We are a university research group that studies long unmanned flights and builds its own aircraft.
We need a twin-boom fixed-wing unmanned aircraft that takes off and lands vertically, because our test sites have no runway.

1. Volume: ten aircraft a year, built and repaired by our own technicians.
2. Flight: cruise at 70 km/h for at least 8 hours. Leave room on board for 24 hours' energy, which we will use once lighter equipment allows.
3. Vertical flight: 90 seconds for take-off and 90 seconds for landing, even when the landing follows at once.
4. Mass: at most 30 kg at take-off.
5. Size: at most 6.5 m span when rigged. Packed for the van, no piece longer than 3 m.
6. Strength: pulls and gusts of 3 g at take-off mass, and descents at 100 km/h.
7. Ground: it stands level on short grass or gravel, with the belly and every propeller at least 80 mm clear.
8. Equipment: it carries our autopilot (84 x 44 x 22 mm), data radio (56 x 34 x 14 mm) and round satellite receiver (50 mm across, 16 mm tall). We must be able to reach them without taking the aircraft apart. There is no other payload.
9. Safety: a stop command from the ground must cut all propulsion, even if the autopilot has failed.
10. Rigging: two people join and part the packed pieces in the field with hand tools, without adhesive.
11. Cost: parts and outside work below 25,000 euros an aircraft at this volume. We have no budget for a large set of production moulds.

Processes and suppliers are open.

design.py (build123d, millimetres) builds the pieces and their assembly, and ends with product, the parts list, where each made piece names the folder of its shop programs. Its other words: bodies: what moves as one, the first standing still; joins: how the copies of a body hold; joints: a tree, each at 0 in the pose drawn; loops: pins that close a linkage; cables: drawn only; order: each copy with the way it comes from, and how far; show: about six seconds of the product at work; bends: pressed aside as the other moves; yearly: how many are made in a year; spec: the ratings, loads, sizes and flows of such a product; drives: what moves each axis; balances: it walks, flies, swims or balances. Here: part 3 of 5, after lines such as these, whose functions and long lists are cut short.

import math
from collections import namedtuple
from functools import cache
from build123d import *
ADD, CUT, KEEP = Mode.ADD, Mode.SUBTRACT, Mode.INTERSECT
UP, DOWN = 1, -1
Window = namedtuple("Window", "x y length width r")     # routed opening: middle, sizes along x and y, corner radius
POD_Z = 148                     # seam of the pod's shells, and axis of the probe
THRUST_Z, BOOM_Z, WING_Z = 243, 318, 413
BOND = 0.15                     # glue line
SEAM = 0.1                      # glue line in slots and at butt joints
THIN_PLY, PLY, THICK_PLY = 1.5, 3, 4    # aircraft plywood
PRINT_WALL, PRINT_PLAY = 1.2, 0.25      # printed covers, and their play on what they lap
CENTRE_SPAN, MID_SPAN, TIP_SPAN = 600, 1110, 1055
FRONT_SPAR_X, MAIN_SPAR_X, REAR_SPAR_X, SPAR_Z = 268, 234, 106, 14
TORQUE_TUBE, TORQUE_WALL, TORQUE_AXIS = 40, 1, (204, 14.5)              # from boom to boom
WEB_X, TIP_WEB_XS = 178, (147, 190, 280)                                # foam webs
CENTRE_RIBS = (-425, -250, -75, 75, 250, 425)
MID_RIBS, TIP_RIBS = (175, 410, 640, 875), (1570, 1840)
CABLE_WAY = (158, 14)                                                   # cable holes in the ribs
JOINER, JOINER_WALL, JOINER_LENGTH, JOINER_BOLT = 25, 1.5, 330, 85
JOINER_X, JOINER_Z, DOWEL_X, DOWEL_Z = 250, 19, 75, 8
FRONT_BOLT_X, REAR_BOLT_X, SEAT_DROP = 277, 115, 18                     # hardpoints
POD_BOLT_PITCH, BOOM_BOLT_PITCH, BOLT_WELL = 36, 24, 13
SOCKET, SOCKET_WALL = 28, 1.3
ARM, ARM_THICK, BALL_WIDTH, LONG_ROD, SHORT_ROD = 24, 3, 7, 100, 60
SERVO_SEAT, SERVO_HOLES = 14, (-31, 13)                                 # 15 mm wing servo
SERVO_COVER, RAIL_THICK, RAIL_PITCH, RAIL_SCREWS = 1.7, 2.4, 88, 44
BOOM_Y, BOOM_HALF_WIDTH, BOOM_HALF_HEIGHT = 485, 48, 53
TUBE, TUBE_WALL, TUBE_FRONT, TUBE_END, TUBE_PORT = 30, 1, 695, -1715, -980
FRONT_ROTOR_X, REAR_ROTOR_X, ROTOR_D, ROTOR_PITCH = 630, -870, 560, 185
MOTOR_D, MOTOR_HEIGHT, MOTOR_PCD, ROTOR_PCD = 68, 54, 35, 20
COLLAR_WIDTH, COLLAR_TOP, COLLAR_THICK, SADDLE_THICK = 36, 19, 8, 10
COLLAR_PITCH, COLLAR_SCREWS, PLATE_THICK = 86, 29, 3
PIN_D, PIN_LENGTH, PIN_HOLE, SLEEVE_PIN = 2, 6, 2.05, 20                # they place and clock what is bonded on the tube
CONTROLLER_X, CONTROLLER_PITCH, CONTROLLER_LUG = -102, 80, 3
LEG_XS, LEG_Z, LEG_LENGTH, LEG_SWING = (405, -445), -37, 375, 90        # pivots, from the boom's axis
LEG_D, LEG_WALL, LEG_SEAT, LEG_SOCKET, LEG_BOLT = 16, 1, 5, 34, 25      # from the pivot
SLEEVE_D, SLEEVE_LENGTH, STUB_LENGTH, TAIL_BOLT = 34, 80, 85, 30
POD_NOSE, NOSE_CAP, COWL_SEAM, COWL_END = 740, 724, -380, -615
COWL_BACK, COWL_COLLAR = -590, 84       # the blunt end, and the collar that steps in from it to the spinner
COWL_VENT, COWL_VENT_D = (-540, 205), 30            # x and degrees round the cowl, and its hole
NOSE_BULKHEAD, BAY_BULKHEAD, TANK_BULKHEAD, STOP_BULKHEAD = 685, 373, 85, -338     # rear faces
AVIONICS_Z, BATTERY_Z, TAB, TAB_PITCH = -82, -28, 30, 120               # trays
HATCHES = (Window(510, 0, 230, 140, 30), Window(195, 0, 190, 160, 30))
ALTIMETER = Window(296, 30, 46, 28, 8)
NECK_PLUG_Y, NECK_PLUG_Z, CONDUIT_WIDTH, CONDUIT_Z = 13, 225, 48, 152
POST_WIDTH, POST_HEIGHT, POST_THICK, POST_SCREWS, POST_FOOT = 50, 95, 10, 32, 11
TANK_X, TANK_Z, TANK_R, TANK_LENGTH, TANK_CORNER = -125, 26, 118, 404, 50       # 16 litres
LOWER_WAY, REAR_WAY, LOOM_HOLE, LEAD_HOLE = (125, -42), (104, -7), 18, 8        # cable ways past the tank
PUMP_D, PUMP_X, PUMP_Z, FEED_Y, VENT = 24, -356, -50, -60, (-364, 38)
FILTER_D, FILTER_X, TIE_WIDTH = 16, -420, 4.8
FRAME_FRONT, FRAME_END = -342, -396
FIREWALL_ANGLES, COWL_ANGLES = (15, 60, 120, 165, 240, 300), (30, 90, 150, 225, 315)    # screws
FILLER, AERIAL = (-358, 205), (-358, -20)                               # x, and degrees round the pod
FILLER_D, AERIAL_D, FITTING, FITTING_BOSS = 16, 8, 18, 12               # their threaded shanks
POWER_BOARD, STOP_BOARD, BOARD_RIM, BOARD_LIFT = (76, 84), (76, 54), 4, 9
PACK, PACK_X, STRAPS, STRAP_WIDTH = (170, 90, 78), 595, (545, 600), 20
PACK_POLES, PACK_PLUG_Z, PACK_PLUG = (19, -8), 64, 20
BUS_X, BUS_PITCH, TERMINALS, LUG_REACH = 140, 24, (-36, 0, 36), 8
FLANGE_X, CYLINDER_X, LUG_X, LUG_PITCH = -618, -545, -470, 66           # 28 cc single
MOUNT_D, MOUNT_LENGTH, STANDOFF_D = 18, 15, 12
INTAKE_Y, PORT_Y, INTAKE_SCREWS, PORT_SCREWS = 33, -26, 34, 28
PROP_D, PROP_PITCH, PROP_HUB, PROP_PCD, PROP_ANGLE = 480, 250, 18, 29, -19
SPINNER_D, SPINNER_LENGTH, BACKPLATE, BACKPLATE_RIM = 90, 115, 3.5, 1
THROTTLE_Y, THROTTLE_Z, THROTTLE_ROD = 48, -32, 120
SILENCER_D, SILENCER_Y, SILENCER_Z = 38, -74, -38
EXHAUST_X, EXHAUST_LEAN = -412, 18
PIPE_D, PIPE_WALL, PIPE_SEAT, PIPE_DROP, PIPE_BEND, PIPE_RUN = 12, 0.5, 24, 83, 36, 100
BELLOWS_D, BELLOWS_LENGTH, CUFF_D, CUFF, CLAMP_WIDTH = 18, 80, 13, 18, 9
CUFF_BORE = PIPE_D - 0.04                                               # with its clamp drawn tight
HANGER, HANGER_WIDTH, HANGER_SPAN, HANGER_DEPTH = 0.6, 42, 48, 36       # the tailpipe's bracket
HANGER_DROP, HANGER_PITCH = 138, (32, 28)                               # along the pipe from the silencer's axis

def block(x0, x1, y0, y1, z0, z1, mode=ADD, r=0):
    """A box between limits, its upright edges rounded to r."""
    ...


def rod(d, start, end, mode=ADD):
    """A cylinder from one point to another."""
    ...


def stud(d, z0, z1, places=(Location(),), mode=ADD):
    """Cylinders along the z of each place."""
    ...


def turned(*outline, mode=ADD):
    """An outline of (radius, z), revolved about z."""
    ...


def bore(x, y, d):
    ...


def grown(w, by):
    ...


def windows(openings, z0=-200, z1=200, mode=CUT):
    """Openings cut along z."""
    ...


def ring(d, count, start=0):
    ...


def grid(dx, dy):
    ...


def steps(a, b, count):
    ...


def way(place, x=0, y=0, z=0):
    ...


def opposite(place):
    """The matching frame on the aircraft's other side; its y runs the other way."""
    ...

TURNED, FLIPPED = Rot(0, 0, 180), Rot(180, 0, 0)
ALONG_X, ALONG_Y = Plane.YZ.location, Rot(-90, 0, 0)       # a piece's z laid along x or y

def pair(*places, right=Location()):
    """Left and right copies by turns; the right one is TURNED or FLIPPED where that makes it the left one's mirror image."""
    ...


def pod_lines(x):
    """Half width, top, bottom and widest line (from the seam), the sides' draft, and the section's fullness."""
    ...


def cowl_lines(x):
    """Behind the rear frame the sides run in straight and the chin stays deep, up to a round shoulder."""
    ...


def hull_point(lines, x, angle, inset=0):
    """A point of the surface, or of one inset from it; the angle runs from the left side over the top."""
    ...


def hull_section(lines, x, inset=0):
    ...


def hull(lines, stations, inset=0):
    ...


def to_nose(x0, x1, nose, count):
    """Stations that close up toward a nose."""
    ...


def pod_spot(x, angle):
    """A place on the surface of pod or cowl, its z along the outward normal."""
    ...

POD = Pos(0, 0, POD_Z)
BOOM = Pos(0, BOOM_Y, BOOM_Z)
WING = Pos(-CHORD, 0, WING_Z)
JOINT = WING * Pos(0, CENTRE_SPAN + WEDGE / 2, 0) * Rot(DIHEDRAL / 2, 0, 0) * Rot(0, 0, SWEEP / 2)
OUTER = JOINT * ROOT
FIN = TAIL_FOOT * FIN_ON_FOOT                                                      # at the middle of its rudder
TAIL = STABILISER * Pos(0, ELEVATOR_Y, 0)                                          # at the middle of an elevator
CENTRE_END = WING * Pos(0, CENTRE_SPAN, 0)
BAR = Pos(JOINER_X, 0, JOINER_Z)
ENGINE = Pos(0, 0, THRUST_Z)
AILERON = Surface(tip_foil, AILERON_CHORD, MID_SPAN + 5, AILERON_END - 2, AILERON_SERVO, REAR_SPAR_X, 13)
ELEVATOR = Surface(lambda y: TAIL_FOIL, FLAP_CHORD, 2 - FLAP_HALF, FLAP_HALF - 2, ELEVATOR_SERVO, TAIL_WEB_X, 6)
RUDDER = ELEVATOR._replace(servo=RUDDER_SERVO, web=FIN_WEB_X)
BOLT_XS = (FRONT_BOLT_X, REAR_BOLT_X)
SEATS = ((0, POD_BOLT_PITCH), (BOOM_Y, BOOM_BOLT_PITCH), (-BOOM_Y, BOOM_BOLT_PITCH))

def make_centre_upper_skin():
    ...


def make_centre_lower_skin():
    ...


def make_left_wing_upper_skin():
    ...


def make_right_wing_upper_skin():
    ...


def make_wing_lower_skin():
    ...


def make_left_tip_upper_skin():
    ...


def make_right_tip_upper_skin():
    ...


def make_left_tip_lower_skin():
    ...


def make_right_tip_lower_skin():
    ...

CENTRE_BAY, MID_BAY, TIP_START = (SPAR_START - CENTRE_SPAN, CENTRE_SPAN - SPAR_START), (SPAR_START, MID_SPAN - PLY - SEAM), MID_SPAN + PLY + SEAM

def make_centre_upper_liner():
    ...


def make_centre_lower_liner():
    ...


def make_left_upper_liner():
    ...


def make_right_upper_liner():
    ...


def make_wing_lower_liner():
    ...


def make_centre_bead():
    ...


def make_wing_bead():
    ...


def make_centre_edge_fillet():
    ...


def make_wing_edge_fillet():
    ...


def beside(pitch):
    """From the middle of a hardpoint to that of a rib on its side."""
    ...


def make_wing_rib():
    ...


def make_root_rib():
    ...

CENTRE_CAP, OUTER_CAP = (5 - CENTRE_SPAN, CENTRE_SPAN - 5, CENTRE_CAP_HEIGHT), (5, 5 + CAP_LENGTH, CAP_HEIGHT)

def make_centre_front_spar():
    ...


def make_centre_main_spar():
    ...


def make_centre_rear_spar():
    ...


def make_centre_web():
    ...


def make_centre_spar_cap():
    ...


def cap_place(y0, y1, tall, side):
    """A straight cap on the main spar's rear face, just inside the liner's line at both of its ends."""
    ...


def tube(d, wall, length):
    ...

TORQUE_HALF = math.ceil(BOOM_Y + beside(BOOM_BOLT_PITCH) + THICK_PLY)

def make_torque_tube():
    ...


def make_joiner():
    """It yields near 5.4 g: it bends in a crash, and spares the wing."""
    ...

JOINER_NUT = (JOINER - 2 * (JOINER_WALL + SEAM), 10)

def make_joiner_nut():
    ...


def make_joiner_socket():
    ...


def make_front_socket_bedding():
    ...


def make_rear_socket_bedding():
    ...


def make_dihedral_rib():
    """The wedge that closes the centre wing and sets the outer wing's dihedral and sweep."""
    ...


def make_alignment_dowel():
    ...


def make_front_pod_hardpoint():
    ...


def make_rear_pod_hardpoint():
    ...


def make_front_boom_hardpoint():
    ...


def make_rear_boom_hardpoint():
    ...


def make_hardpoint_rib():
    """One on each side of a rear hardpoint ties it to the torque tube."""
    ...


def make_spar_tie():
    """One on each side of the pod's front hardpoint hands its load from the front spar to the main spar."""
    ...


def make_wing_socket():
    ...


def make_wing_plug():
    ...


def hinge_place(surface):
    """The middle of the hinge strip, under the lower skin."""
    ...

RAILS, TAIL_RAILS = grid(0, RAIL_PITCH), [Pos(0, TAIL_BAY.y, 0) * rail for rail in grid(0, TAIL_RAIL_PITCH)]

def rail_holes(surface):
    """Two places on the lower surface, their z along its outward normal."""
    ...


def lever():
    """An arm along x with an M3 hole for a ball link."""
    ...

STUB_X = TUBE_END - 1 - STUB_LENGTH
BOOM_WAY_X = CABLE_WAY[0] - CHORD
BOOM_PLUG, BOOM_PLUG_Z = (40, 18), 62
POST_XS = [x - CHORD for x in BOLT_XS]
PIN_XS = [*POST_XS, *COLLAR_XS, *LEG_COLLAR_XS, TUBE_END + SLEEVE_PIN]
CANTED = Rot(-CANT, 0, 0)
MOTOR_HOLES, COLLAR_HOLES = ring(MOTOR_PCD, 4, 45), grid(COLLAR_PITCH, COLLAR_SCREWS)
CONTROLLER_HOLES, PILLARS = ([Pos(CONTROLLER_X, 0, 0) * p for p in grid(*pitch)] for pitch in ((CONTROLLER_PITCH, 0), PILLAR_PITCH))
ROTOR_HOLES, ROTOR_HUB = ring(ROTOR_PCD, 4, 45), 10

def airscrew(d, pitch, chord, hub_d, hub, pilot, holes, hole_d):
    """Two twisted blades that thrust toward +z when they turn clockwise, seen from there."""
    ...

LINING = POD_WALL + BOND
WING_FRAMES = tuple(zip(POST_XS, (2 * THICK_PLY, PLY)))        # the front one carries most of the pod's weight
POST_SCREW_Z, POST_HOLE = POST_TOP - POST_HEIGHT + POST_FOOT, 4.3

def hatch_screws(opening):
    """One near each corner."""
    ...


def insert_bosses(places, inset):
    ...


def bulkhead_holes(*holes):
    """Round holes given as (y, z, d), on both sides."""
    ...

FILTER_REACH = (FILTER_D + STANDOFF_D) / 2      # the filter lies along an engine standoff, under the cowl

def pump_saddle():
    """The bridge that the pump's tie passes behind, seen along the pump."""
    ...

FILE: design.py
def make_pump_holder():
    with BuildPart() as part:
        with BuildSketch():
            pump_saddle()
        extrude(amount=18, both=True)
        back = STOP_BULKHEAD - SEAM - PUMP_X
        for k in (1, -1):
            block(PUMP_D / 2 - 6, back, -12, 12, k * (TIE_WIDTH / 2 + 0.5), k * 18)
        block(back - 1.5, back, -15, 15, -20, 20)
        stud(PUMP_D, -20, 20, mode=CUT)
    return part.part


def cable_tie(bundle):
    """Drawn tight round a sketch, with its head at the lowest x."""
    with BuildPart() as part:
        with BuildSketch():
            inside = make_hull(bundle.edges())
            offset(amount=1)
            with Locations((bundle.bounding_box().min.X - 2, 0)):
                Rectangle(3, 5)
            add(inside, mode=CUT)
        extrude(amount=TIE_WIDTH / 2, both=True)
    return part.part


def make_pump_tie():
    with BuildSketch() as bundle:
        Circle(PUMP_D / 2)
        pump_saddle()
    return cable_tie(bundle.sketch)


def make_filter_tie():
    with BuildSketch() as bundle:
        Circle(FILTER_D / 2)
        with Locations((FILTER_REACH, 0)):
            Circle(STANDOFF_D / 2)
    return cable_tie(bundle.sketch)


def in_line(d, length):
    """A can with a barb for 3 mm hose at each end."""
    with BuildPart() as part:
        Cylinder(d / 2, length)
        chamfer(part.edges().filter_by(GeomType.CIRCLE), 2)
        Cylinder(2, length + 12)
    return part.part


def make_fuel_pump():
    return in_line(PUMP_D, 56)


def make_fuel_filter():
    return in_line(FILTER_D, 32)


def make_fuelling_valve():
    with BuildPart() as part:
        turned((0, -24), (2, -24), (2, -FITTING), (FILLER_D / 2, -FITTING), (FILLER_D / 2, 0), (19, 0), (19, 3), (15, 8), (8, 11), (0, 12))
    return part.part


def make_aerial():
    with BuildPart() as part:
        turned((0, -FITTING), (AERIAL_D / 2, -FITTING), (AERIAL_D / 2, 0), (7, 0), (7, 6), (4.5, 30), (3, 32), (0, 32))
    return part.part


def make_valve_nut():
    return nut(FILLER_D, 20, 4)


def make_aerial_nut():
    return nut(AERIAL_D, 11, 3)


# ---- Power unit ----

FIREWALL_PLY, FACING, BRACKET_BORE = 6, 0.1, 3.4
FIREWALL = FIREWALL_PLY + FACING
FIREWALL_X, COWL_LAP = COWL_SEAM - FIREWALL, PRINT_WALL + PRINT_PLAY
BACKWARD = Plane((0, 0, 0), (0, 0, 1), (-1, 0, 0)).location
FIREWALL_HOLES = [Pos(hull_point(pod_lines, COWL_SEAM, angle, 18)) * BACKWARD for angle in FIREWALL_ANGLES]
COWL_HOLES = [pod_spot((COWL_SEAM + FRAME_END) / 2 - 1, angle) for angle in COWL_ANGLES]
CRANK_Z = THRUST_Z - POD_Z
LUGS = [BACKWARD * p for p in grid(LUG_PITCH, LUG_PITCH)]
BRACKET_Z = THROTTLE_Z - SERVO_SEAT
BRACKET_HOLES = [Pos(FIREWALL_X, THROTTLE_Y, BRACKET_Z - z) * BACKWARD for z in (12, 26)]
OUTLET = Pos(EXHAUST_X, SILENCER_Y, SILENCER_Z) * Rot(180 + EXHAUST_LEAN, 0, 0)
BELLOWS = OUTLET * Pos(0, 0, PIPE_SEAT)
TAILPIPE = BELLOWS * Pos(0, 0, BELLOWS_LENGTH - CUFF)
HANGER_REACH, HANGER_EYE = FIREWALL_X - HANGER - EXHAUST_X, PIPE_D + 2 * SEAM
HANGER_HOLES = [bore(p.position.X, p.position.Y, 3.4) for p in grid(*HANGER_PITCH)]
PIPE_BRACKET = OUTLET * Pos(HANGER_REACH, 0, HANGER_DROP) * ALONG_X
HANGER_BOLTS = [PIPE_BRACKET * p * FLIPPED for p in grid(*HANGER_PITCH)]
INJECTOR = (LUG_PITCH / 2 + FILTER_REACH, LUG_PITCH / 2)


def make_rear_frame():
    """Joins the pod's shells, and carries the firewall, the cowl, the fuelling valve and the aerial."""
    with BuildPart() as part:
        add(hull(pod_lines, steps(COWL_SEAM + 1, FRAME_FRONT, 6), LINING))
        add(hull(pod_lines, steps(FRAME_END, COWL_SEAM + 1.5, 4), COWL_LAP))
        add(hull(pod_lines, steps(COWL_SEAM + 3, FRAME_FRONT + 1, 6), LINING + 1.3), mode=CUT)
        add(hull(pod_lines, steps(FRAME_END - 1, COWL_SEAM, 4), COWL_LAP + 1.3), mode=CUT)
        extrude(hull_section(pod_lines, COWL_SEAM, 25), 3, dir=(1, 0, 0), mode=CUT)
        stud(11, -8, 0, FIREWALL_HOLES)
        stud(5, -8, 0, FIREWALL_HOLES, CUT)
        insert_bosses(COWL_HOLES, COWL_LAP)
        for spot, d in ((FILLER, FILLER_D), (AERIAL, AERIAL_D)):
            stud(d + 6, -FITTING_BOSS, -LINING - 0.9, [pod_spot(*spot)])
            stud(d + 2 * PRINT_PLAY, -FITTING_BOSS, 0, [pod_spot(*spot)], CUT)
        windows([bore(*VENT, 7)], -200, 0)
    return part.part


def firewall_layer(start, thick):
    with BuildPart() as part:
        extrude(Pos(-start, 0, 0) * hull_section(pod_lines, COWL_SEAM, 11), thick, dir=(-1, 0, 0))
        stud(4.5, -9, 9, FIREWALL_HOLES, CUT)
        stud(5.5, -9, 9, [Pos(COWL_SEAM, 0, CRANK_Z) * lug for lug in LUGS], CUT)
        stud(BRACKET_BORE, -9, 9, [Pos(0, 0, CRANK_Z) * hole for hole in BRACKET_HOLES + HANGER_BOLTS], CUT)
        stud(LEAD_HOLE, -9, 9, [Pos(COWL_SEAM, INJECTOR[0], CRANK_Z + INJECTOR[1]) * BACKWARD], CUT)
        bulkhead_holes((*REAR_WAY, LOOM_HOLE))
    return part.part


def make_firewall():
    return firewall_layer(0, FIREWALL_PLY)


def make_firewall_facing():
    """Bright stainless foil under the firewall's screws keeps radiant heat, oil and flame off the wood."""
    return firewall_layer(FIREWALL_PLY, FACING)


STANDOFF_WASHER_D, STANDOFF_WASHER = 15, 1      # ISO 7093 M5 on both faces of the firewall, so that the standoffs don't sink into it
STANDOFF_LENGTH, STANDOFF_TAP = FIREWALL_X - STANDOFF_WASHER - LUG_X - MOUNT_LENGTH, 16


def make_engine_standoff():
    with BuildPart() as part:
        stud(STANDOFF_D, 0, STANDOFF_LENGTH)
        chamfer(part.edges().filter_by(GeomType.CIRCLE), 0.5)
        stud(5, 0, STANDOFF_TAP, mode=CUT)
        stud(5, STANDOFF_LENGTH - STANDOFF_TAP, STANDOFF_LENGTH, mode=CUT)
    return part.part


def make_rubber_mount():
    with BuildPart() as part:
        r = MOUNT_D / 2
        turned((0, -10), (2.5, -10), (2.5, 0), (r, 0), (r, 2), (r - 1.5, MOUNT_LENGTH / 2), (r, MOUNT_LENGTH - 2), (r, MOUNT_LENGTH),
               (2.5, MOUNT_LENGTH), (2.5, MOUNT_LENGTH - 7), (0, MOUNT_LENGTH - 7))
    return part.part

INTAKE_HOLES = [Pos(CYLINDER_X + k * INTAKE_SCREWS / 2, INTAKE_Y, 0) * ALONG_Y for k in (1, -1)]
PORT_HOLES = [Pos(CYLINDER_X, PORT_Y, SILENCER_Z + k * PORT_SCREWS / 2) * Rot(90, 0, 0) for k in (1, -1)]
PROP_HOLES = ring(PROP_PCD, 4, 45)
LUG_THICK = 6


def make_engine():
    """Two-stroke single with its cylinder downward, and a starter-generator on the crankshaft."""
    with BuildPart() as part:
        for d, x0, x1 in ((32, FLANGE_X + 11.1, -575), (58, -580, -512), (72, -512, LUG_X - LUG_THICK)):
            rod(d, (x0, 0, 0), (x1, 0, 0))
        with BuildSketch(Plane.YZ.offset(LUG_X)):
            Circle(30)
            for turn in (45, -45):
                SlotCenterToCenter(LUG_PITCH * math.sqrt(2), 14, rotation=turn)
        extrude(amount=-LUG_THICK)
        cylinder = [Pos(CYLINDER_X, 0, 0)]
        stud(42, -106, -15, cylinder)
        for z in steps(-100, -64, 6):
            stud(64, z - 2, z, cylinder)
        stud(16, -138, -106, cylinder)
        block(CYLINDER_X - 22, CYLINDER_X + 22, 15, INTAKE_Y, -13, 13)
        block(CYLINDER_X - 11, CYLINDER_X + 11, PORT_Y, -10, SILENCER_Z - 19, SILENCER_Z + 19)
        stud(4, -9, 0, INTAKE_HOLES + PORT_HOLES, CUT)
        stud(5.5, 0, LUG_THICK, [Pos(LUG_X, 0, 0) * lug for lug in LUGS], CUT)
        rod(15.06, (FLANGE_X, 0, 0), (-480, 0, 0), CUT)
    return part.part


CRANK_END = 47


def make_crankshaft():
    """10 mm propeller shaft, with 4 x M4 on a 29 mm circle in its drive flange."""
    with BuildPart() as part:
        turned((0, -137), (7.5, -137), (7.5, -11), (20, -11), (20, 0), (5, 0), (5, CRANK_END - 0.5), (4.5, CRANK_END), (2, CRANK_END), (2, CRANK_END - 14), (0, CRANK_END - 14))
        stud(4, -10, 0, PROP_HOLES, CUT)
    return part.part


def make_throttle_body():
    with BuildPart() as part:
        block(CYLINDER_X - 22, CYLINDER_X + 22, INTAKE_Y, INTAKE_Y + 3, -13, 13)
        rod(24, (CYLINDER_X, INTAKE_Y, 0), (CYLINDER_X, 61, 0))
        rod(18, (CYLINDER_X, 61, 0), (CYLINDER_X, 69, 0))
        stud(12, THROTTLE_Z + ARM_THICK / 2 + SEAM, INJECTOR[1] + 5, [Pos(CYLINDER_X, THROTTLE_Y, 0)])       # spindle boss and injector
        rod(14, (CYLINDER_X, INTAKE_Y, 0), (CYLINDER_X, 69, 0), CUT)
        stud(5.06, THROTTLE_Z, 10, [Pos(CYLINDER_X, THROTTLE_Y, 0)], CUT)
        stud(4.3, 0, 3, INTAKE_HOLES, CUT)
    return part.part


def make_throttle_butterfly():
    with BuildPart() as part:
        lever()
        stud(5, 0, 9.9 - THROTTLE_Z)
        stud(13.6, -0.5, 0.5, [Pos(0, 0, -THROTTLE_Z) * Rot(0, 0, 45) * ALONG_X])
    return part.part


def make_air_filter():
    with BuildPart() as part:
        turned((8.75, 0), (12, 0), (12, 4), (17, 4), (17, 14), (14, 17), (0, 17), (0, 12), (8.75, 12))
    return part.part


def make_silencer():
    elbow = (CYLINDER_X, SILENCER_Y, SILENCER_Z)
    with BuildPart() as part:
        rod(SILENCER_D, (CYLINDER_X + 25, SILENCER_Y, SILENCER_Z), (EXHAUST_X + 16, SILENCER_Y, SILENCER_Z))
        fillet(part.edges().filter_by(GeomType.CIRCLE), 5)
        rod(22, (CYLINDER_X - 12, SILENCER_Y, SILENCER_Z), (CYLINDER_X + 26, SILENCER_Y, SILENCER_Z))
        rod(18, (CYLINDER_X, PORT_Y, SILENCER_Z), elbow)
        block(CYLINDER_X - 11, CYLINDER_X + 11, PORT_Y - 3, PORT_Y, SILENCER_Z - 19, SILENCER_Z + 19)
        stud(PIPE_D + 4, 0, PIPE_SEAT, [OUTLET])
        stud(PIPE_D, 0, CUFF, [BELLOWS])
        rod(SILENCER_D - 4, (CYLINDER_X + 29, SILENCER_Y, SILENCER_Z), (EXHAUST_X + 12, SILENCER_Y, SILENCER_Z), CUT)
        rod(18, (CYLINDER_X - 10, SILENCER_Y, SILENCER_Z), (CYLINDER_X + 30, SILENCER_Y, SILENCER_Z), CUT)
        rod(15, (CYLINDER_X, PORT_Y, SILENCER_Z), elbow, CUT)
        stud(PIPE_D - 2, 0, PIPE_SEAT + CUFF, [OUTLET], CUT)
        stud(4.3, 0, 3, PORT_HOLES, CUT)
    return part.part


def make_silencer_wrap():
    """Covers the whole can, and its end toward the firewall."""
    with BuildPart() as part:
        for more, mode in ((3, ADD), (0, CUT)):
            rod(SILENCER_D + 2 * more, (CYLINDER_X + 30, SILENCER_Y, SILENCER_Z), (EXHAUST_X + 16 + more, SILENCER_Y, SILENCER_Z), mode)
        stud(PIPE_D + 5, 0, PIPE_SEAT + CUFF, [OUTLET], CUT)
    return part.part


def make_tailpipe():
    with BuildPart() as part:
        with BuildLine(Plane.XZ):
            FilletPolyline((0, 0), (0, PIPE_DROP + PIPE_BEND), (-PIPE_BEND - PIPE_RUN, PIPE_DROP + PIPE_BEND), radius=PIPE_BEND)
        with BuildSketch():
            Circle(PIPE_D / 2)
            Circle(PIPE_D / 2 - PIPE_WALL, mode=CUT)
        sweep()
    return part.part


def make_exhaust_bellows():
    """Lets the engine shake on its mounts while the tailpipe stays with the firewall."""
    folds = [((CUFF_D, BELLOWS_D)[k % 2] / 2, z) for k, z in enumerate(steps(CUFF, BELLOWS_LENGTH - CUFF, 22))]
    with BuildPart() as part:
        turned((CUFF_BORE / 2, 0), (CUFF_D / 2, 0), *folds, (CUFF_D / 2, BELLOWS_LENGTH), (CUFF_BORE / 2, BELLOWS_LENGTH))
    return part.part


def make_exhaust_clamp():
    r = CUFF_D / 2
    with BuildPart() as part:
        Cylinder(r + 0.7, CLAMP_WIDTH)
        rod(7, (-r - 3.5, -8, 0), (-r - 3.5, 8, 0))
        Hole(r)
    return part.part


def channel(x0, x1, thick, width, depth):
    """Folded sheet along x with its sides toward -z; width and depth are inside sizes."""
    with BuildSketch(Plane.YZ.offset(x0), mode=Mode.PRIVATE) as profile:
        with Locations((0, -depth)):
            for more, mode in ((thick, ADD), (0, CUT)):
                RectangleRounded(width + 2 * more, 2 * (depth + more), thick + more, mode=mode)
    extrude(profile.sketch, x1 - x0)
    split(bisect_by=Plane.XY.offset(-depth))


def make_tailpipe_bracket():
    """The pipe is welded through both sides, which are thin enough to keep its heat from the firewall."""
    with BuildPart() as part:
        channel(-HANGER_WIDTH / 2, HANGER_WIDTH / 2, HANGER, HANGER_SPAN, HANGER_DEPTH)
        windows(HANGER_HOLES)
        rod(HANGER_EYE, (0, -HANGER_SPAN, -HANGER_REACH), (0, HANGER_SPAN, -HANGER_REACH), CUT)
    return part.part


def make_throttle_bracket():
    x, y = CYLINDER_X + THROTTLE_ROD, THROTTLE_Y
    end = x + SERVO_HOLES[0] - 5
    with BuildPart() as part:
        block(end, FIREWALL_X, y - 11, y + 13, BRACKET_Z - PLY, BRACKET_Z)
        block(FIREWALL_X - 3, FIREWALL_X, y - 11, y + 13, BRACKET_Z - 32, BRACKET_Z)
        with BuildSketch(Plane.XZ.offset(-y - 13)):
            Polygon((end, BRACKET_Z - 1), (FIREWALL_X, BRACKET_Z - 32), (FIREWALL_X, BRACKET_Z - 1), align=None)
        extrude(amount=2)
        block(x - 27.3, x + 9.3, y - 7.8, y + 7.8, BRACKET_Z - 9, 0, CUT)
        windows([bore(x + hole, y, 2.4) for hole in SERVO_HOLES])
        stud(3.4, 0, 3, BRACKET_HOLES, CUT)
    return part.part


SCOOP = ((-402, 165, 40, 32), (-450, 156, 36, 31), (-530, 129, 22, 20))     # x, z, half width, half height
DUCT_FRONT, DUCT_WIDTH, DUCT_FLOOR, DUCT_ROOF = -507, 76, -18, 34
HOOD, HOOD_LAP, LOUVRES = 0.5, 7, 4
DUCT_NECK = COWL_BACK + PRINT_WALL + SEAM
TRAY_SHEET = (DUCT_WIDTH + 2 * BOND, 32, Window(CYLINDER_X + 37, 0, 100, 26, 13))       # inside width and depth, and slot
HOOD_SHEET = (DUCT_WIDTH + 2 * (BOND + HOOD), 34, Window(CYLINDER_X + 25, 0, 100, 50, 25))


def scoop(inset, mode):
    loft([Face(Wire([Edge.make_ellipse(a - inset, b - inset, Plane((x, 0, z), (0, 1, 0), (1, 0, 0)))])) for x, z, a, b in SCOOP], mode=mode)


def cowl_body(inset, mode):
    add(hull(cowl_lines, to_nose(COWL_SEAM + inset, COWL_BACK + inset, COWL_BACK - 0.7, 28), inset), mode=mode)
    rod(COWL_COLLAR - 2 * inset, (COWL_END + inset, 0, CRANK_Z), (CYLINDER_X, 0, CRANK_Z), mode)


def make_cowl():
    """Air comes in by the scoop on top; the propeller draws it past the cylinder, and out of the slots under the spinner."""
    vent, half, pitch = [pod_spot(*COWL_VENT)], HOOD_SHEET[0] / 2 + HOOD + BOND, (DUCT_ROOF - DUCT_FLOOR) / LOUVRES
    floor, roof_z = DUCT_FLOOR - HOOD - 2 * BOND, DUCT_ROOF + HOOD + 2 * BOND
    with BuildPart() as part:
        cowl_body(0, ADD)
        scoop(0, ADD)
        cowl_body(PRINT_WALL, CUT)
        scoop(1.4, CUT)
        rod(50, (COWL_END, 0, CRANK_Z), (COWL_END + 2, 0, CRANK_Z), CUT)
        with BuildPart():       # socket for the cylinder's hood and tray
            block(COWL_BACK + 0.6, DUCT_NECK + HOOD_LAP, -half - PRINT_WALL, half + PRINT_WALL, floor - PRINT_WALL, roof_z + PRINT_WALL)
            block(COWL_BACK, DUCT_FRONT, -half, half, floor, roof_z, CUT)
        with BuildSketch(Plane.YZ.offset(DUCT_NECK)):
            with Locations((0, (DUCT_FLOOR + DUCT_ROOF) / 2)), GridLocations(0, pitch, 1, LOUVRES):
                SlotOverall(DUCT_WIDTH - 4, pitch - 3)
        extrude(amount=-3, mode=CUT)
        stud(COWL_VENT_D + 8, -4, 1, vent)
        stud(COWL_VENT_D + PRINT_PLAY, -6, 1, vent, CUT)
        windows([Window(EXHAUST_X + 12, -15, 72, 26, 13)], -200, -40)
        stud(3.4, -3, 3, COWL_HOLES, CUT)
    return part.part


def make_cowl_vent():
    """Its slots face aft, and draw off the hot air round the silencer's header."""
    r = COWL_VENT_D / 2
    with BuildPart() as part:
        with BuildSketch(Plane.XZ):
            with BuildLine():
                rim = Polyline((r - 0.8, 1), (r - 0.8, -4), (r, -4), (r, 1), (r + 4, 1))
                TangentArc((0, 13), rim @ 1, tangent=(1, 0))
                TangentArc((0, 12), rim @ 0, tangent=(1, 0))
                Line((0, 12), (0, 13))
            make_face()
        revolve(axis=Axis.Z)
        for z in (3, 7):
            block(-2 * r, -4, -9, 9, z, z + 2.5, CUT)
    return part.part


def duct_sheet(width, depth, slot):
    """Half of the duct round the cylinder, which is too hot for nylon: a channel with its sides toward -z."""
    with BuildPart() as part:
        channel(DUCT_NECK, DUCT_FRONT, HOOD, width, depth)
        windows([slot])
    return part.part


def make_cylinder_hood():
    return duct_sheet(*HOOD_SHEET)


def make_cylinder_tray():
    return duct_sheet(*TRAY_SHEET)


PROP_WASHER_D, PROP_WASHER, PILOT_BORE = 40, 2, 10.1


def make_propeller():
    return airscrew(PROP_D, PROP_PITCH, 44, 44, PROP_HUB, PILOT_BORE, PROP_HOLES, 4.3)


def make_propeller_washer():
    with BuildPart() as part:
        stud(PROP_WASHER_D, 0, PROP_WASHER)
        stud(10.4, 0, PROP_WASHER, mode=CUT)
        stud(4.3, 0, PROP_WASHER, PROP_HOLES, CUT)
    return part.part


SPIGOT_D, BACKPLATE_HOLES = SPINNER_D - 3, ring(62, 8)


def make_spinner_backplate():
    with BuildPart() as part:
        stud(SPINNER_D, 0, BACKPLATE_RIM)
        stud(SPIGOT_D, 0, BACKPLATE)
        stud(PILOT_BORE, 0, BACKPLATE, mode=CUT)
        stud(4.3, 0, BACKPLATE, PROP_HOLES, CUT)
        stud(16, 0, BACKPLATE, BACKPLATE_HOLES, CUT)
    return part.part


SPINNER_SEAT = CRANK_END + 6


def make_spinner():
    r, base, tip = SPINNER_D / 2, BACKPLATE_RIM, BACKPLATE + SPINNER_LENGTH
    with BuildPart() as part:
        with BuildSketch(Plane.XZ):
            with BuildLine():
                TangentArc((r, base), (6, tip), tangent=(0, 1))
                Polyline((6, tip), (4, tip), (4, SPINNER_SEAT), (2.2, SPINNER_SEAT), (2.2, CRANK_END), (5.5, CRANK_END), (5.5, tip - 6), (8, tip - 6))
                TangentArc((SPIGOT_D / 2 + 0.2, base), (8, tip - 6), tangent=(0, 1))
                Line((r, base), (SPIGOT_D / 2 + 0.2, base))
            make_face()
        revolve(axis=Axis.Z)
        with BuildSketch(Plane.XZ):
            RectangleRounded(42, 2 * (BACKPLATE + PROP_HUB + 2), 8)
        extrude(amount=SPINNER_D, both=True, mode=CUT)
    return part.part


# ---- Electrics ----

def case(length, width, tall, ports=0):
    """A bought unit's housing, with a row of keyed sockets on top."""
    with BuildPart() as part:
        block(-length / 2, length / 2, -width / 2, width / 2, 0, tall, r=3)
        chamfer(part.edges().group_by(Axis.Z)[-1], 1)
        if ports:
            with Locations(*((x, 0, tall) for x in steps(-length / 2, length / 2, ports + 1)[1:-1])):
                Box(5, min(width - 8, 24), 4)
    return part.part


PACK_PINS = [Pos(-PACK[0] / 2, y, PACK_PLUG_Z) * ALONG_X for y in PACK_POLES]


def make_lift_battery():
    with BuildPart() as part:
        add(case(*PACK))
        stud(8, 0, 15, PACK_PINS, CUT)
    return part.part


def make_battery_plug():
    with BuildPart() as part:
        turned((0, -PACK_PLUG), (4.5, -PACK_PLUG), (6, 4 - PACK_PLUG), (6, 0), (4.02, 0), (4.02, 13), (3, 14), (0, 14))
    return part.part


def make_battery_strap():
    with BuildPart() as part:
        with BuildSketch(Plane.YZ):
            with Locations((0, (PACK[2] - PLY) / 2)):
                RectangleRounded(PACK[1] + 3, PACK[2] + PLY + 3, 1.5)
                Rectangle(PACK[1], PACK[2] + PLY, mode=CUT)
        extrude(amount=STRAP_WIDTH / 2, both=True)
    return part.part


def make_backup_battery():
    return case(74, 34, 34)


def make_stop_battery():
    return case(40, 28, 14)


def make_generator_regulator():
    return case(44, 60, 22, 3)


def make_starter_drive():
    return case(42, 32, 16, 3)


def make_engine_controller():
    return case(44, 70, 22, 3)


def make_lift_contactor():
    return case(64, 40, 18, 3)


def make_lift_charger():
    return case(56, 32, 14, 3)


def make_compass():
    return case(20, 20, 6)


def make_autopilot():
    return case(84, 44, 22, 9)


def make_radio():
    return case(56, 34, 14, 2)


def make_satellite_receiver():
    with BuildPart() as part:
        stud(50, 0, 16)
        fillet(part.edges().group_by(Axis.Z)[-1], 5)
    return part.part


def make_stop_receiver():
    return case(30, 18, 8, 1)


def make_airspeed_sensor():
    return case(22, 18, 12, 1)


def make_locator_beacon():
    return case(36, 22, 12)


def make_laser_altimeter():
    """Hangs under the avionics tray and looks out through the belly."""
    with BuildPart() as part:
        windows([ALTIMETER._replace(x=0, y=0)], -58, 0, ADD)
        fillet(part.edges().group_by(Axis.Z)[0], 2)
        stud(16, -58, -56, grid(20, 0), CUT)
    return part.part


def board_holes(size):
    return grid(*(side - 2 * BOARD_RIM for side in size))


def board(size):
    with BuildPart() as part:
        block(-size[0] / 2, size[0] / 2, -size[1] / 2, size[1] / 2, 0, 1.6)
        stud(3.2, 0, 1.6, board_holes(size), CUT)
    return part.part


def make_power_board():
    return board(POWER_BOARD)


def make_stop_board():
    return board(STOP_BOARD)


def carrier(size):
    with BuildPart() as part:
        windows([Window(0, 0, *size, 4)], 0, 1.5, ADD)
        windows([grown(Window(0, 0, *size, 14), -8)])
        stud(7, 0, BOARD_LIFT, board_holes(size))
        stud(2.3, 0, BOARD_LIFT, board_holes(size), CUT)
    return part.part


def make_power_board_carrier():
    return carrier(POWER_BOARD)


def make_board_carrier():
    return carrier(STOP_BOARD)


BUS_BASE, BUS_THICK, LUG_PALM, LUG_HEIGHT = 8, 2, 1.2, 14
BUS_BARS, BUS_HOLES = [Pos(BUS_X + k * BUS_PITCH / 2, 0, BUS_BASE) for k in (1, -1)], grid(0, TERMINALS[-1] + 4)
TERMINAL_PLACES = [bar * Pos(0, y, 0) for bar in BUS_BARS for y in TERMINALS]


def make_bus_base():
    """It keeps the terminals' nuts from turning, and lies outside what they clamp."""
    with BuildPart() as part:
        block(BUS_X - 21, BUS_X + 21, -46, 46, 0, 1.5, r=3)
        block(BUS_X - 1, BUS_X + 1, -46, 46, 0, BUS_BASE + LUG_HEIGHT)
        windows([Window(bar.position.X, 0, 13, 86, 3) for bar in BUS_BARS], 0, BUS_BASE, ADD)
        with BuildSketch(Plane.XY.offset(BUS_BASE)):
            with Locations(*(tuple(place.position)[:2] for place in TERMINAL_PLACES)):
                RegularPolygon(3.65, 6, major_radius=False)
        extrude(amount=-5.3, mode=CUT)
        stud(4.5, -BUS_BASE, 0, TERMINAL_PLACES, CUT)
        stud(2.3, -BUS_BASE, 0, on(BUS_BARS, *BUS_HOLES), CUT)
    return part.part


def make_bus_bar():
    with BuildPart() as part:
        block(-8, 8, -44, 44, 0, BUS_THICK, r=2)
        windows([bore(0, y, 4.5) for y in TERMINALS])
        stud(3.2, 0, BUS_THICK, BUS_HOLES, CUT)
    return part.part


def make_cable_lug():
    with BuildPart() as part:
        windows([Window(0, LUG_REACH / 2, 9, LUG_REACH + 9, 4.5)], 0, LUG_PALM, ADD)
        windows([bore(0, LUG_REACH, 8)], 0, LUG_HEIGHT, ADD)
        windows([bore(0, LUG_REACH, 4.5)], 4, LUG_HEIGHT)
        stud(4.3, 0, LUG_PALM, mode=CUT)
    return part.part


# ---- Standard parts ----

def hex_socket(across, top, depth):
    with BuildSketch(Plane.XY.offset(top), mode=Mode.PRIVATE) as key:
        RegularPolygon(across / 2, 6, major_radius=False)
    extrude(key.sketch, -depth, mode=CUT)


def cap_screw(d, length):
    head, key = {2: (3.8, 1.5), 3: (5.5, 2.5), 4: (7, 3), 5: (8.5, 4), 6: (10, 5)}[d]
    with BuildPart() as part:
        turned((0, -length), (0.38 * d, -length), (d / 2, 0.12 * d - length), (d / 2, 0), (head / 2, 0), (head / 2, 0.9 * d), (0.45 * head, d), (0, d))
        hex_socket(key, d, 0.55 * d)
    return part.part


def button_screw(d, length):
    with BuildPart() as part:
        turned((0, -length), (0.38 * d, -length), (d / 2, 0.12 * d - length), (d / 2, 0), (0.95 * d, 0), (0.95 * d, 0.08 * d), (0.86 * d, 0.22 * d), (0.65 * d, 0.42 * d), (0.4 * d, 0.55 * d), (0, 0.55 * d))
        hex_socket(0.5 * d + 0.5, 0.55 * d, 0.35 * d)
    return part.part


def nut(d, across, tall, nylon=0):
    with BuildPart() as part:
        with BuildSketch():
            RegularPolygon(across / 2, 6, major_radius=False)
        extrude(amount=tall)
        if nylon:
            turned((0, tall), (0.47 * across, tall), (0.4 * across, tall + nylon), (0, tall + nylon))
        stud(d, 0, tall + nylon, mode=CUT)
    return part.part


def grommet(hole, panel):
    r = hole / 2
    with BuildPart() as part:
        turned((r - 1.5, 1.5), (r + 1.5, 1.5), (r + 1.5, 0), (r, 0), (r, -panel), (r + 1.5, -panel), (r + 1.5, -panel - 1.5), (r - 1.5, -panel - 1.5))
    return part.part


def make_loom_grommet():
    return grommet(LOOM_HOLE, FIREWALL)


def make_bulkhead_grommet():
    return grommet(LOOM_HOLE, PLY)


def make_hose_grommet():
    return grommet(LEAD_HOLE, FIREWALL)


def make_tube_grommet():
    return grommet(LEAD_HOLE, 2 * TUBE_WALL)


def insert(d, length):
    with BuildPart() as part:
        stud(d + 1, -length, 0)
        stud(d, -length, 0, mode=CUT)
    return part.part


def tapping_screw(d, length):
    with BuildPart() as part:
        turned((0, -length), (0.1 * d, -length), (d / 2, 0.8 * d - length), (d / 2, 0), (0.95 * d, 0), (0.95 * d, 0.48 * d), (0.62 * d, 0.83 * d), (0, 0.83 * d))
    return part.part


def make_board_screw():
    return tapping_screw(2.9, 9.5)


def make_rail_screw():
    return tapping_screw(2.2, 6.5)


def make_wing_bolt():
    return cap_screw(6, 20)


def make_boom_bolt():
    return cap_screw(5, 20)


def make_joiner_bolt():
    return cap_screw(5, 20)


def make_tail_bolt():
    return cap_screw(4, 40)


def make_front_post_screw():
    return cap_screw(4, 25)


def make_rear_post_screw():
    return cap_screw(4, 20)


def make_terminal_screw():
    return cap_screw(4, 10)


def make_firewall_screw():
    return cap_screw(4, 12)


def make_standoff_screw():
    return cap_screw(5, 20)


def make_engine_screw():
    return cap_screw(5, 12)


def make_port_screw():
    return cap_screw(4, 10)


def make_propeller_screw():
    return cap_screw(4, 30)


def make_spinner_screw():
    return cap_screw(4, 16)


def make_motor_screw():
    return button_screw(4, 8)


def make_plate_screw():
    return button_screw(3, 8)


def make_retract_screw():
    return button_screw(3, 8)


def make_strut_screw():
    return button_screw(3, 20)


def make_controller_screw():
    return button_screw(3, 6)


def make_pillar_screw():
    return button_screw(3, 6)


def make_rotor_screw():
    return button_screw(3, 16)


def make_cover_screw():
    return button_screw(3, 6)


def make_link_screw():
    return button_screw(3, 10)


def make_bracket_screw():
    return button_screw(3, 16)


def make_servo_screw():
    return cap_screw(2, 8)


def make_nut_m2():
    return nut(2, 4, 1.6, 0.6)


def make_nut_m3():
    return nut(3, 5.5, 2.4, 1.6)


def make_lock_nut():
    return nut(3, 5.5, 2.4)


def make_nut_m4():
    return nut(4, 7, 3.2, 1.8)


def make_insert_m3():
    return insert(3, 4)


def make_insert_m4():
    return insert(4, 6)


WIRE_M5, WIRE_M6, WIRE_SINK = 7.5, 9, 0.5       # lengths, and depth below the face


def make_wire_insert_m5():
    """Wound into a hole tapped for it, which is drawn plain at the wire's outer diameter."""
    return insert(5, WIRE_M5)


def make_wire_insert_m6():
    return insert(6, WIRE_M6)


def make_washer_m3():
    return tube(7, 1.9, 0.5)


def make_washer_m4():
    return tube(9, 2.35, 0.8)


def make_washer_m5():
    return tube(STANDOFF_WASHER_D, (STANDOFF_WASHER_D - 5.3) / 2, STANDOFF_WASHER)


# ---- Places; of a pair, the odd copy is on the left ----

def on(places, *offsets):
    return [place * offset for place in places for offset in offsets]


def lifted(places, z):
    return on(places, Pos(0, 0, z))


def placed(piece, places):
    return [place * piece for place in places]


def stations(frame, *ys, x=0):
    return [frame * Pos(x, y, 0) for y in ys]


# Each linkage is a parallelogram from a servo's axis to the axis that it turns; z is along both, y along the arms
CONTROLS = ("left aileron", "right aileron", "left elevator", "right elevator", "left rudder", "right rudder", "throttle")
THROTTLE = ENGINE * Pos(CYLINDER_X, THROTTLE_Y, THROTTLE_Z)
FLAPS, TAIL_FLAPS = ((OUTER, AILERON), (TAIL, ELEVATOR), (FIN, RUDDER)), pair(TAIL, FIN)
SERVOS = [*pair(*(frame * Pos(s.servo) * ALONG_Y for frame, s in FLAPS)), THROTTLE * Pos(THROTTLE_ROD, 0, 0)]
PIVOTS = [*pair(*(frame * Pos(s.hinge, s.servo[1], hinge_place(s).position.Z) * ALONG_Y for frame, s in FLAPS)), THROTTLE]
BALL = Pos(0, 0, (ARM_THICK + BALL_WIDTH) / 2)
ARM_TURNS = [Rot(0, 0, turn) for turn in (90, -90, 90, -90, 90, -90, 90)]
ARMS = [servo * turn for servo, turn in zip(SERVOS, ARM_TURNS)]
BALLS = [axis * turn * Pos(ARM, 0, 0) * BALL for servo, pivot, turn in zip(SERVOS, PIVOTS, ARM_TURNS) for axis in (servo, pivot)]
LINKS = [Plane(ball.position, ball.position - BALLS[k ^ 1].position, way(ball, z=1)).location for k, ball in enumerate(BALLS)]
PUSHRODS = [a * Pos((length - (a.position - b.position).length) / 2, 0, 0) * ALONG_X
            for a, b, length in zip(LINKS[::2], LINKS[1::2], (LONG_ROD, LONG_ROD, *[SHORT_ROD] * 4, LONG_ROD))]
LOCK_NUTS = on(LINKS, Pos(-20, 0, 0) * BACKWARD)
LINK_SCREWS = lifted(BALLS, BALL_WIDTH / 2)
SERVO_SCREWS = on(SERVOS, *(Pos(x, 0, 2 - SERVO_SEAT) for x in SERVO_HOLES))
SERVO_NUTS = on(SERVO_SCREWS, Pos(0, 0, -2 - PLY) * FLIPPED)
SERVO_BAYS = pair(*(frame * Pos(0, s.servo[1], 0) for frame, s in FLAPS))
BAY_SCREWS = lifted([hole for bay, (_, s), rails in zip(SERVO_BAYS[::2], FLAPS, (RAILS, TAIL_RAILS, TAIL_RAILS))
                     for side in (0, 1) for hole in pair(*on([bay], *on(rails, *rail_holes(s))))[side::2]], SERVO_COVER)

JOINER_NUTS = pair(*stations(JOINT * BAR, -JOINER_BOLT, JOINER_BOLT))
JOINER_BOLTS = lifted(JOINER_NUTS, SOCKET / 2)
SOCKET_BEDS = [place * turn for place, turn in zip(JOINER_NUTS, (FLIPPED, Location(), Location(), FLIPPED))]
WING_SOCKETS = pair(OUTER * Pos(CABLE_WAY[0], THICK_PLY, CABLE_WAY[1]) * ALONG_Y)
COMPASS = OUTER * Pos(126, MID_SPAN - PLY, CABLE_WAY[1]) * Rot(90, 0, 0)        # 1.2 m from the nearest lift lead
WING_BOLTS = on([WING * Pos(x, 0, 0) for x in BOLT_XS], *grid(0, POD_BOLT_PITCH))
BOOM_BOLTS = pair(*on([WING * Pos(x, BOOM_Y, 0) for x in BOLT_XS], *grid(0, BOOM_BOLT_PITCH)))
M5_WIRES = lifted(BOOM_BOLTS, -SEAT_DROP - WIRE_SINK) + lifted(JOINER_NUTS, JOINER_NUT[0] / 2 - WIRE_SINK)
M6_WIRES = lifted(WING_BOLTS, -SEAT_DROP - WIRE_SINK)
TAIL_BOLTS = pair(BOOM * Pos(TUBE_END - TAIL_BOLT, 0, SLEEVE_D / 2))
TAIL_SOCKETS = pair(BOOM * Pos(STUB_X + STUB_LENGTH, 0, 0) * BACKWARD)
HORN_RIB = -ARM_THICK / 2 - SEAM - THIN_PLY / 2
TAIL_FLAP_RIBS = pair(*(frame * Pos(0, (s.y0 + 1, s.servo[1] + HORN_RIB, s.y1 - 1)[k], 0) for k in range(3) for frame, s in FLAPS[1:]))

ROTORS = ("front left rotor", "front right rotor", "rear left rotor", "rear right rotor")
MOTOR_COVERS = pair(BOOM * Pos(FRONT_ROTOR_X, 0, 0), BOOM * Pos(REAR_ROTOR_X, 0, 0) * TURNED)
PLATES = pair(BOOM * CANTED * Pos(FRONT_ROTOR_X, 0, COLLAR_TOP), BOOM * CANTED * Pos(REAR_ROTOR_X, 0, COLLAR_TOP) * TURNED)
MOTORS = lifted(PLATES, PLATE_THICK)
HUBS = [motor * Pos(0, 0, MOTOR_HEIGHT) * Rot(0, 0, 90) for motor in MOTORS]
MOTOR_SCREWS = on(on(PLATES, *MOTOR_HOLES), FLIPPED)
PLATE_SCREWS = on(MOTORS, *COLLAR_HOLES)
CONTROLLER_SCREWS, PILLAR_SCREWS = (lifted(on(MOTORS, *holes), CONTROLLER_LUG) for holes in (CONTROLLER_HOLES, PILLARS))
ROTOR_SCREWS = lifted(on(HUBS, *ROTOR_HOLES), ROTOR_HUB)
LEGS = ("front left leg", "front right leg", "rear left leg", "rear right leg")
RETRACTS = pair(*(BOOM * Pos(x, 0, LEG_Z) for x in LEG_XS))
STRUTS = on(RETRACTS, Pos(-LEG_SEAT, 0, 0) * BACKWARD)
TUBE_GROMMETS = pair(BOOM * Pos(TUBE_PORT, TUBE / 2, 0) * ALONG_Y)
BOOM_SOCKETS = pair(BOOM * Pos(BOOM_WAY_X, 0, BOOM_PLUG_Z))
NECK_SOCKETS = pair(POD * Pos(BOOM_WAY_X, NECK_PLUG_Y, NECK_PLUG_Z))
PINS = pair(*(BOOM * Pos(x, SLEEVE_D / 2 - PIN_LENGTH, 0) * ALONG_Y for x in PIN_XS))

TANK = POD * Pos(TANK_X, 0, TANK_Z)
PUMP, FILTER = POD * Pos(PUMP_X, 0, PUMP_Z) * ALONG_Y, ENGINE * Pos(FILTER_X, *INJECTOR) * ALONG_X * TURNED
POST_WASHERS = [POD * Pos(x + POST_THICK / 2 + thick, k * POST_SCREWS / 2, POST_SCREW_Z) * ALONG_X for x, thick in WING_FRAMES for k in (1, -1)]
POST_NUTS = [POD * Pos(x - POST_THICK / 2, k * POST_SCREWS / 2, POST_SCREW_Z) * BACKWARD for x in POST_XS for k in (1, -1)]
POST_BOLTS = lifted(POST_WASHERS, 0.8)
COVER_SCREWS = on([POD], *hatch_screws(HATCHES[0]), *hatch_screws(HATCHES[1]), *COWL_HOLES)
AVIONICS, BATTERIES = POD * Pos(0, 0, AVIONICS_Z), POD * Pos(0, 0, BATTERY_Z)
UNITS = {"Autopilot": AVIONICS * Pos(318, 0, 0), "Radio": AVIONICS * Pos(320, 72, 0), "Satellite receiver": AVIONICS * Pos(335, -68, 0),
         "Stop receiver": AVIONICS * Pos(282, -75, 0), "Generator regulator": BATTERIES * Pos(401, 55, 0), "Engine controller": BATTERIES * Pos(401, -50, 0),
         "Backup battery": BATTERIES * Pos(472, 70, 0), "Stop battery": BATTERIES * Pos(452, -66, 0), "Airspeed sensor": BATTERIES * Pos(500, -56, 0),
         "Locator beacon": BATTERIES * Pos(497, -84, 0), "Starter drive": BATTERIES * Pos(401, 5, 0)}
CONTACTOR, CHARGER = (POD * Plane((TANK_BULKHEAD + PLY, y, 28), (0, 0, 1), (1, 0, 0)).location for y in (0, 62))
CARRIERS = stations(AVIONICS, 56, -65, x=215)
BOARDS = lifted(CARRIERS, BOARD_LIFT)
BOARD_SCREWS = [*lifted(on(BOARDS[:1], *board_holes(POWER_BOARD)) + on(BOARDS[1:], *board_holes(STOP_BOARD)), 1.6),
                *lifted(on([AVIONICS], *on(BUS_BARS, *BUS_HOLES)), BUS_THICK)]
CABLE_LUGS = [AVIONICS * place * Pos(0, 0, BUS_THICK) * Rot(0, 0, turn) for place, turn in zip(TERMINAL_PLACES, (0, 0, 180, 0, 180, 180))]
TERMINAL_SCREWS = lifted(CABLE_LUGS, LUG_PALM)
M4_NUTS = [*on(TAIL_BOLTS, Pos(0, 0, -SLEEVE_D) * FLIPPED), *POST_NUTS, *on([AVIONICS], *on(TERMINAL_PLACES, FLIPPED))]

STANDOFFS = on([ENGINE * Pos(FIREWALL_X - STANDOFF_WASHER, 0, 0)], *LUGS)
STANDOFF_WASHERS = on(STANDOFFS, Pos(0, 0, -STANDOFF_WASHER - FIREWALL) * FLIPPED)
STANDOFF_SCREWS = lifted(STANDOFF_WASHERS, STANDOFF_WASHER)
ENGINE_SCREWS = on([ENGINE * Pos(LUG_X - LUG_THICK, 0, 0)], *LUGS)
FIREWALL_WASHERS = lifted(on([POD], *FIREWALL_HOLES), FIREWALL)
FIREWALL_SCREWS = lifted(FIREWALL_WASHERS, 0.8)
FLANGE_SCREWS = lifted(on([ENGINE], *INTAKE_HOLES, *PORT_HOLES), 3)
BRACKET_SCREWS = lifted(on([ENGINE], *BRACKET_HOLES), 3)
BRACKET_NUTS = on(BRACKET_SCREWS, Pos(0, 0, -3 - FIREWALL) * FLIPPED)
HANGER_SCREWS = on([ENGINE], *HANGER_BOLTS)
HANGER_WASHERS = on(HANGER_SCREWS, Pos(0, 0, -HANGER - FIREWALL) * FLIPPED)
PUSHER = ENGINE * Pos(FLANGE_X, 0, 0) * Rot(PROP_ANGLE, 0, 0) * BACKWARD
PROP_SCREWS = lifted(on([PUSHER], *PROP_HOLES), BACKPLATE + PROP_HUB + PROP_WASHER)

if __name__ == "__main__":
    assembly = Compound(children=[
        WING * make_centre_upper_skin(),  # Centre upper skin
        WING * make_centre_lower_skin(),  # Centre lower skin
        WING * make_centre_upper_liner(),  # Centre upper liner
        WING * make_centre_lower_liner(),  # Centre lower liner
        WING * make_centre_bead(),  # Centre bead
        WING * make_centre_edge_fillet(),  # Centre edge fillet
        *placed(make_centre_web(), pair(WING * Pos(WEB_X, 0, 0), right=TURNED)),  # Centre web
        WING * Pos(TORQUE_AXIS[0], -TORQUE_HALF, TORQUE_AXIS[1]) * ALONG_Y * make_torque_tube(),  # Torque tube
        WING * Pos(FRONT_SPAR_X, 0, 0) * make_centre_front_spar(),  # Centre front spar
        WING * Pos(MAIN_SPAR_X, 0, 0) * make_centre_main_spar(),  # Centre main spar
        WING * Pos(REAR_SPAR_X, 0, 0) * make_centre_rear_spar(),  # Centre rear spar
        *placed(make_centre_spar_cap(), [WING * cap_place(*CENTRE_CAP, side) for side in (DOWN, UP)]),  # Centre spar cap
        *placed(make_wing_rib(), stations(WING, *CENTRE_RIBS) + pair(*stations(OUTER, *MID_RIBS))),  # Wing rib
        *placed(make_root_rib(), pair(CENTRE_END * Pos(0, -THICK_PLY / 2, 0), OUTER * Pos(0, THICK_PLY / 2, 0))),  # Root rib
        WING * Pos(FRONT_BOLT_X, 0, 0) * ALONG_X * make_front_pod_hardpoint(),  # Front pod hardpoint
        WING * Pos(REAR_BOLT_X, 0, 0) * ALONG_X * make_rear_pod_hardpoint(),  # Rear pod hardpoint
        *placed(make_front_boom_hardpoint(), on(stations(WING, BOOM_Y, -BOOM_Y, x=FRONT_BOLT_X), ALONG_X)),  # Front boom hardpoint
        *placed(make_rear_boom_hardpoint(), on(stations(WING, BOOM_Y, -BOOM_Y, x=REAR_BOLT_X), ALONG_X)),  # Rear boom hardpoint
        *placed(make_hardpoint_rib(), stations(WING, *(y + k * beside(pitch) for y, pitch in SEATS for k in (1, -1)))),  # Hardpoint rib
        *placed(make_spar_tie(), pair(WING * Pos(0, beside(POD_BOLT_PITCH), 0))),  # Spar tie
        *placed(make_joiner_socket(), JOINER_NUTS),  # Joiner socket
        *placed(make_front_socket_bedding(), SOCKET_BEDS),  # Front socket bedding
        *placed(make_rear_socket_bedding(), SOCKET_BEDS),  # Rear socket bedding
        *placed(make_dihedral_rib(), pair(JOINT)),  # Dihedral rib
        *placed(make_joiner(), pair(JOINT * BAR)),  # Joiner
        *placed(make_joiner_nut(), JOINER_NUTS),  # Joiner nut
        *placed(make_alignment_dowel(), pair(JOINT * Pos(DOWEL_X, -15, DOWEL_Z) * ALONG_Y)),  # Alignment dowel
        *placed(make_wing_socket(), WING_SOCKETS),  # Wing socket
        *placed(make_wing_plug(), WING_SOCKETS),  # Wing plug
        OUTER * make_left_wing_upper_skin(),  # Left wing upper skin
        opposite(OUTER) * make_right_wing_upper_skin(),  # Right wing upper skin
        *placed(make_wing_lower_skin(), pair(OUTER * Pos(0, MID_SPAN / 2, 0))),  # Wing lower skin
        OUTER * make_left_tip_upper_skin(),  # Left tip upper skin
        opposite(OUTER) * make_right_tip_upper_skin(),  # Right tip upper skin
        OUTER * make_left_tip_lower_skin(),  # Left tip lower skin
        opposite(OUTER) * make_right_tip_lower_skin(),  # Right tip lower skin
        OUTER * make_left_upper_liner(),  # Left upper liner
        opposite(OUTER) * make_right_upper_liner(),  # Right upper liner
        *placed(make_wing_lower_liner(), pair(OUTER * Pos(0, sum(MID_BAY) / 2, 0))),  # Wing lower liner
        *placed(make_wing_bead(), pair(OUTER * Pos(0, sum(MID_BAY) / 2, 0))),  # Wing bead
        *placed(make_wing_edge_fillet(), pair(OUTER * Pos(0, sum(MID_BAY) / 2, 0))),  # Wing edge fillet
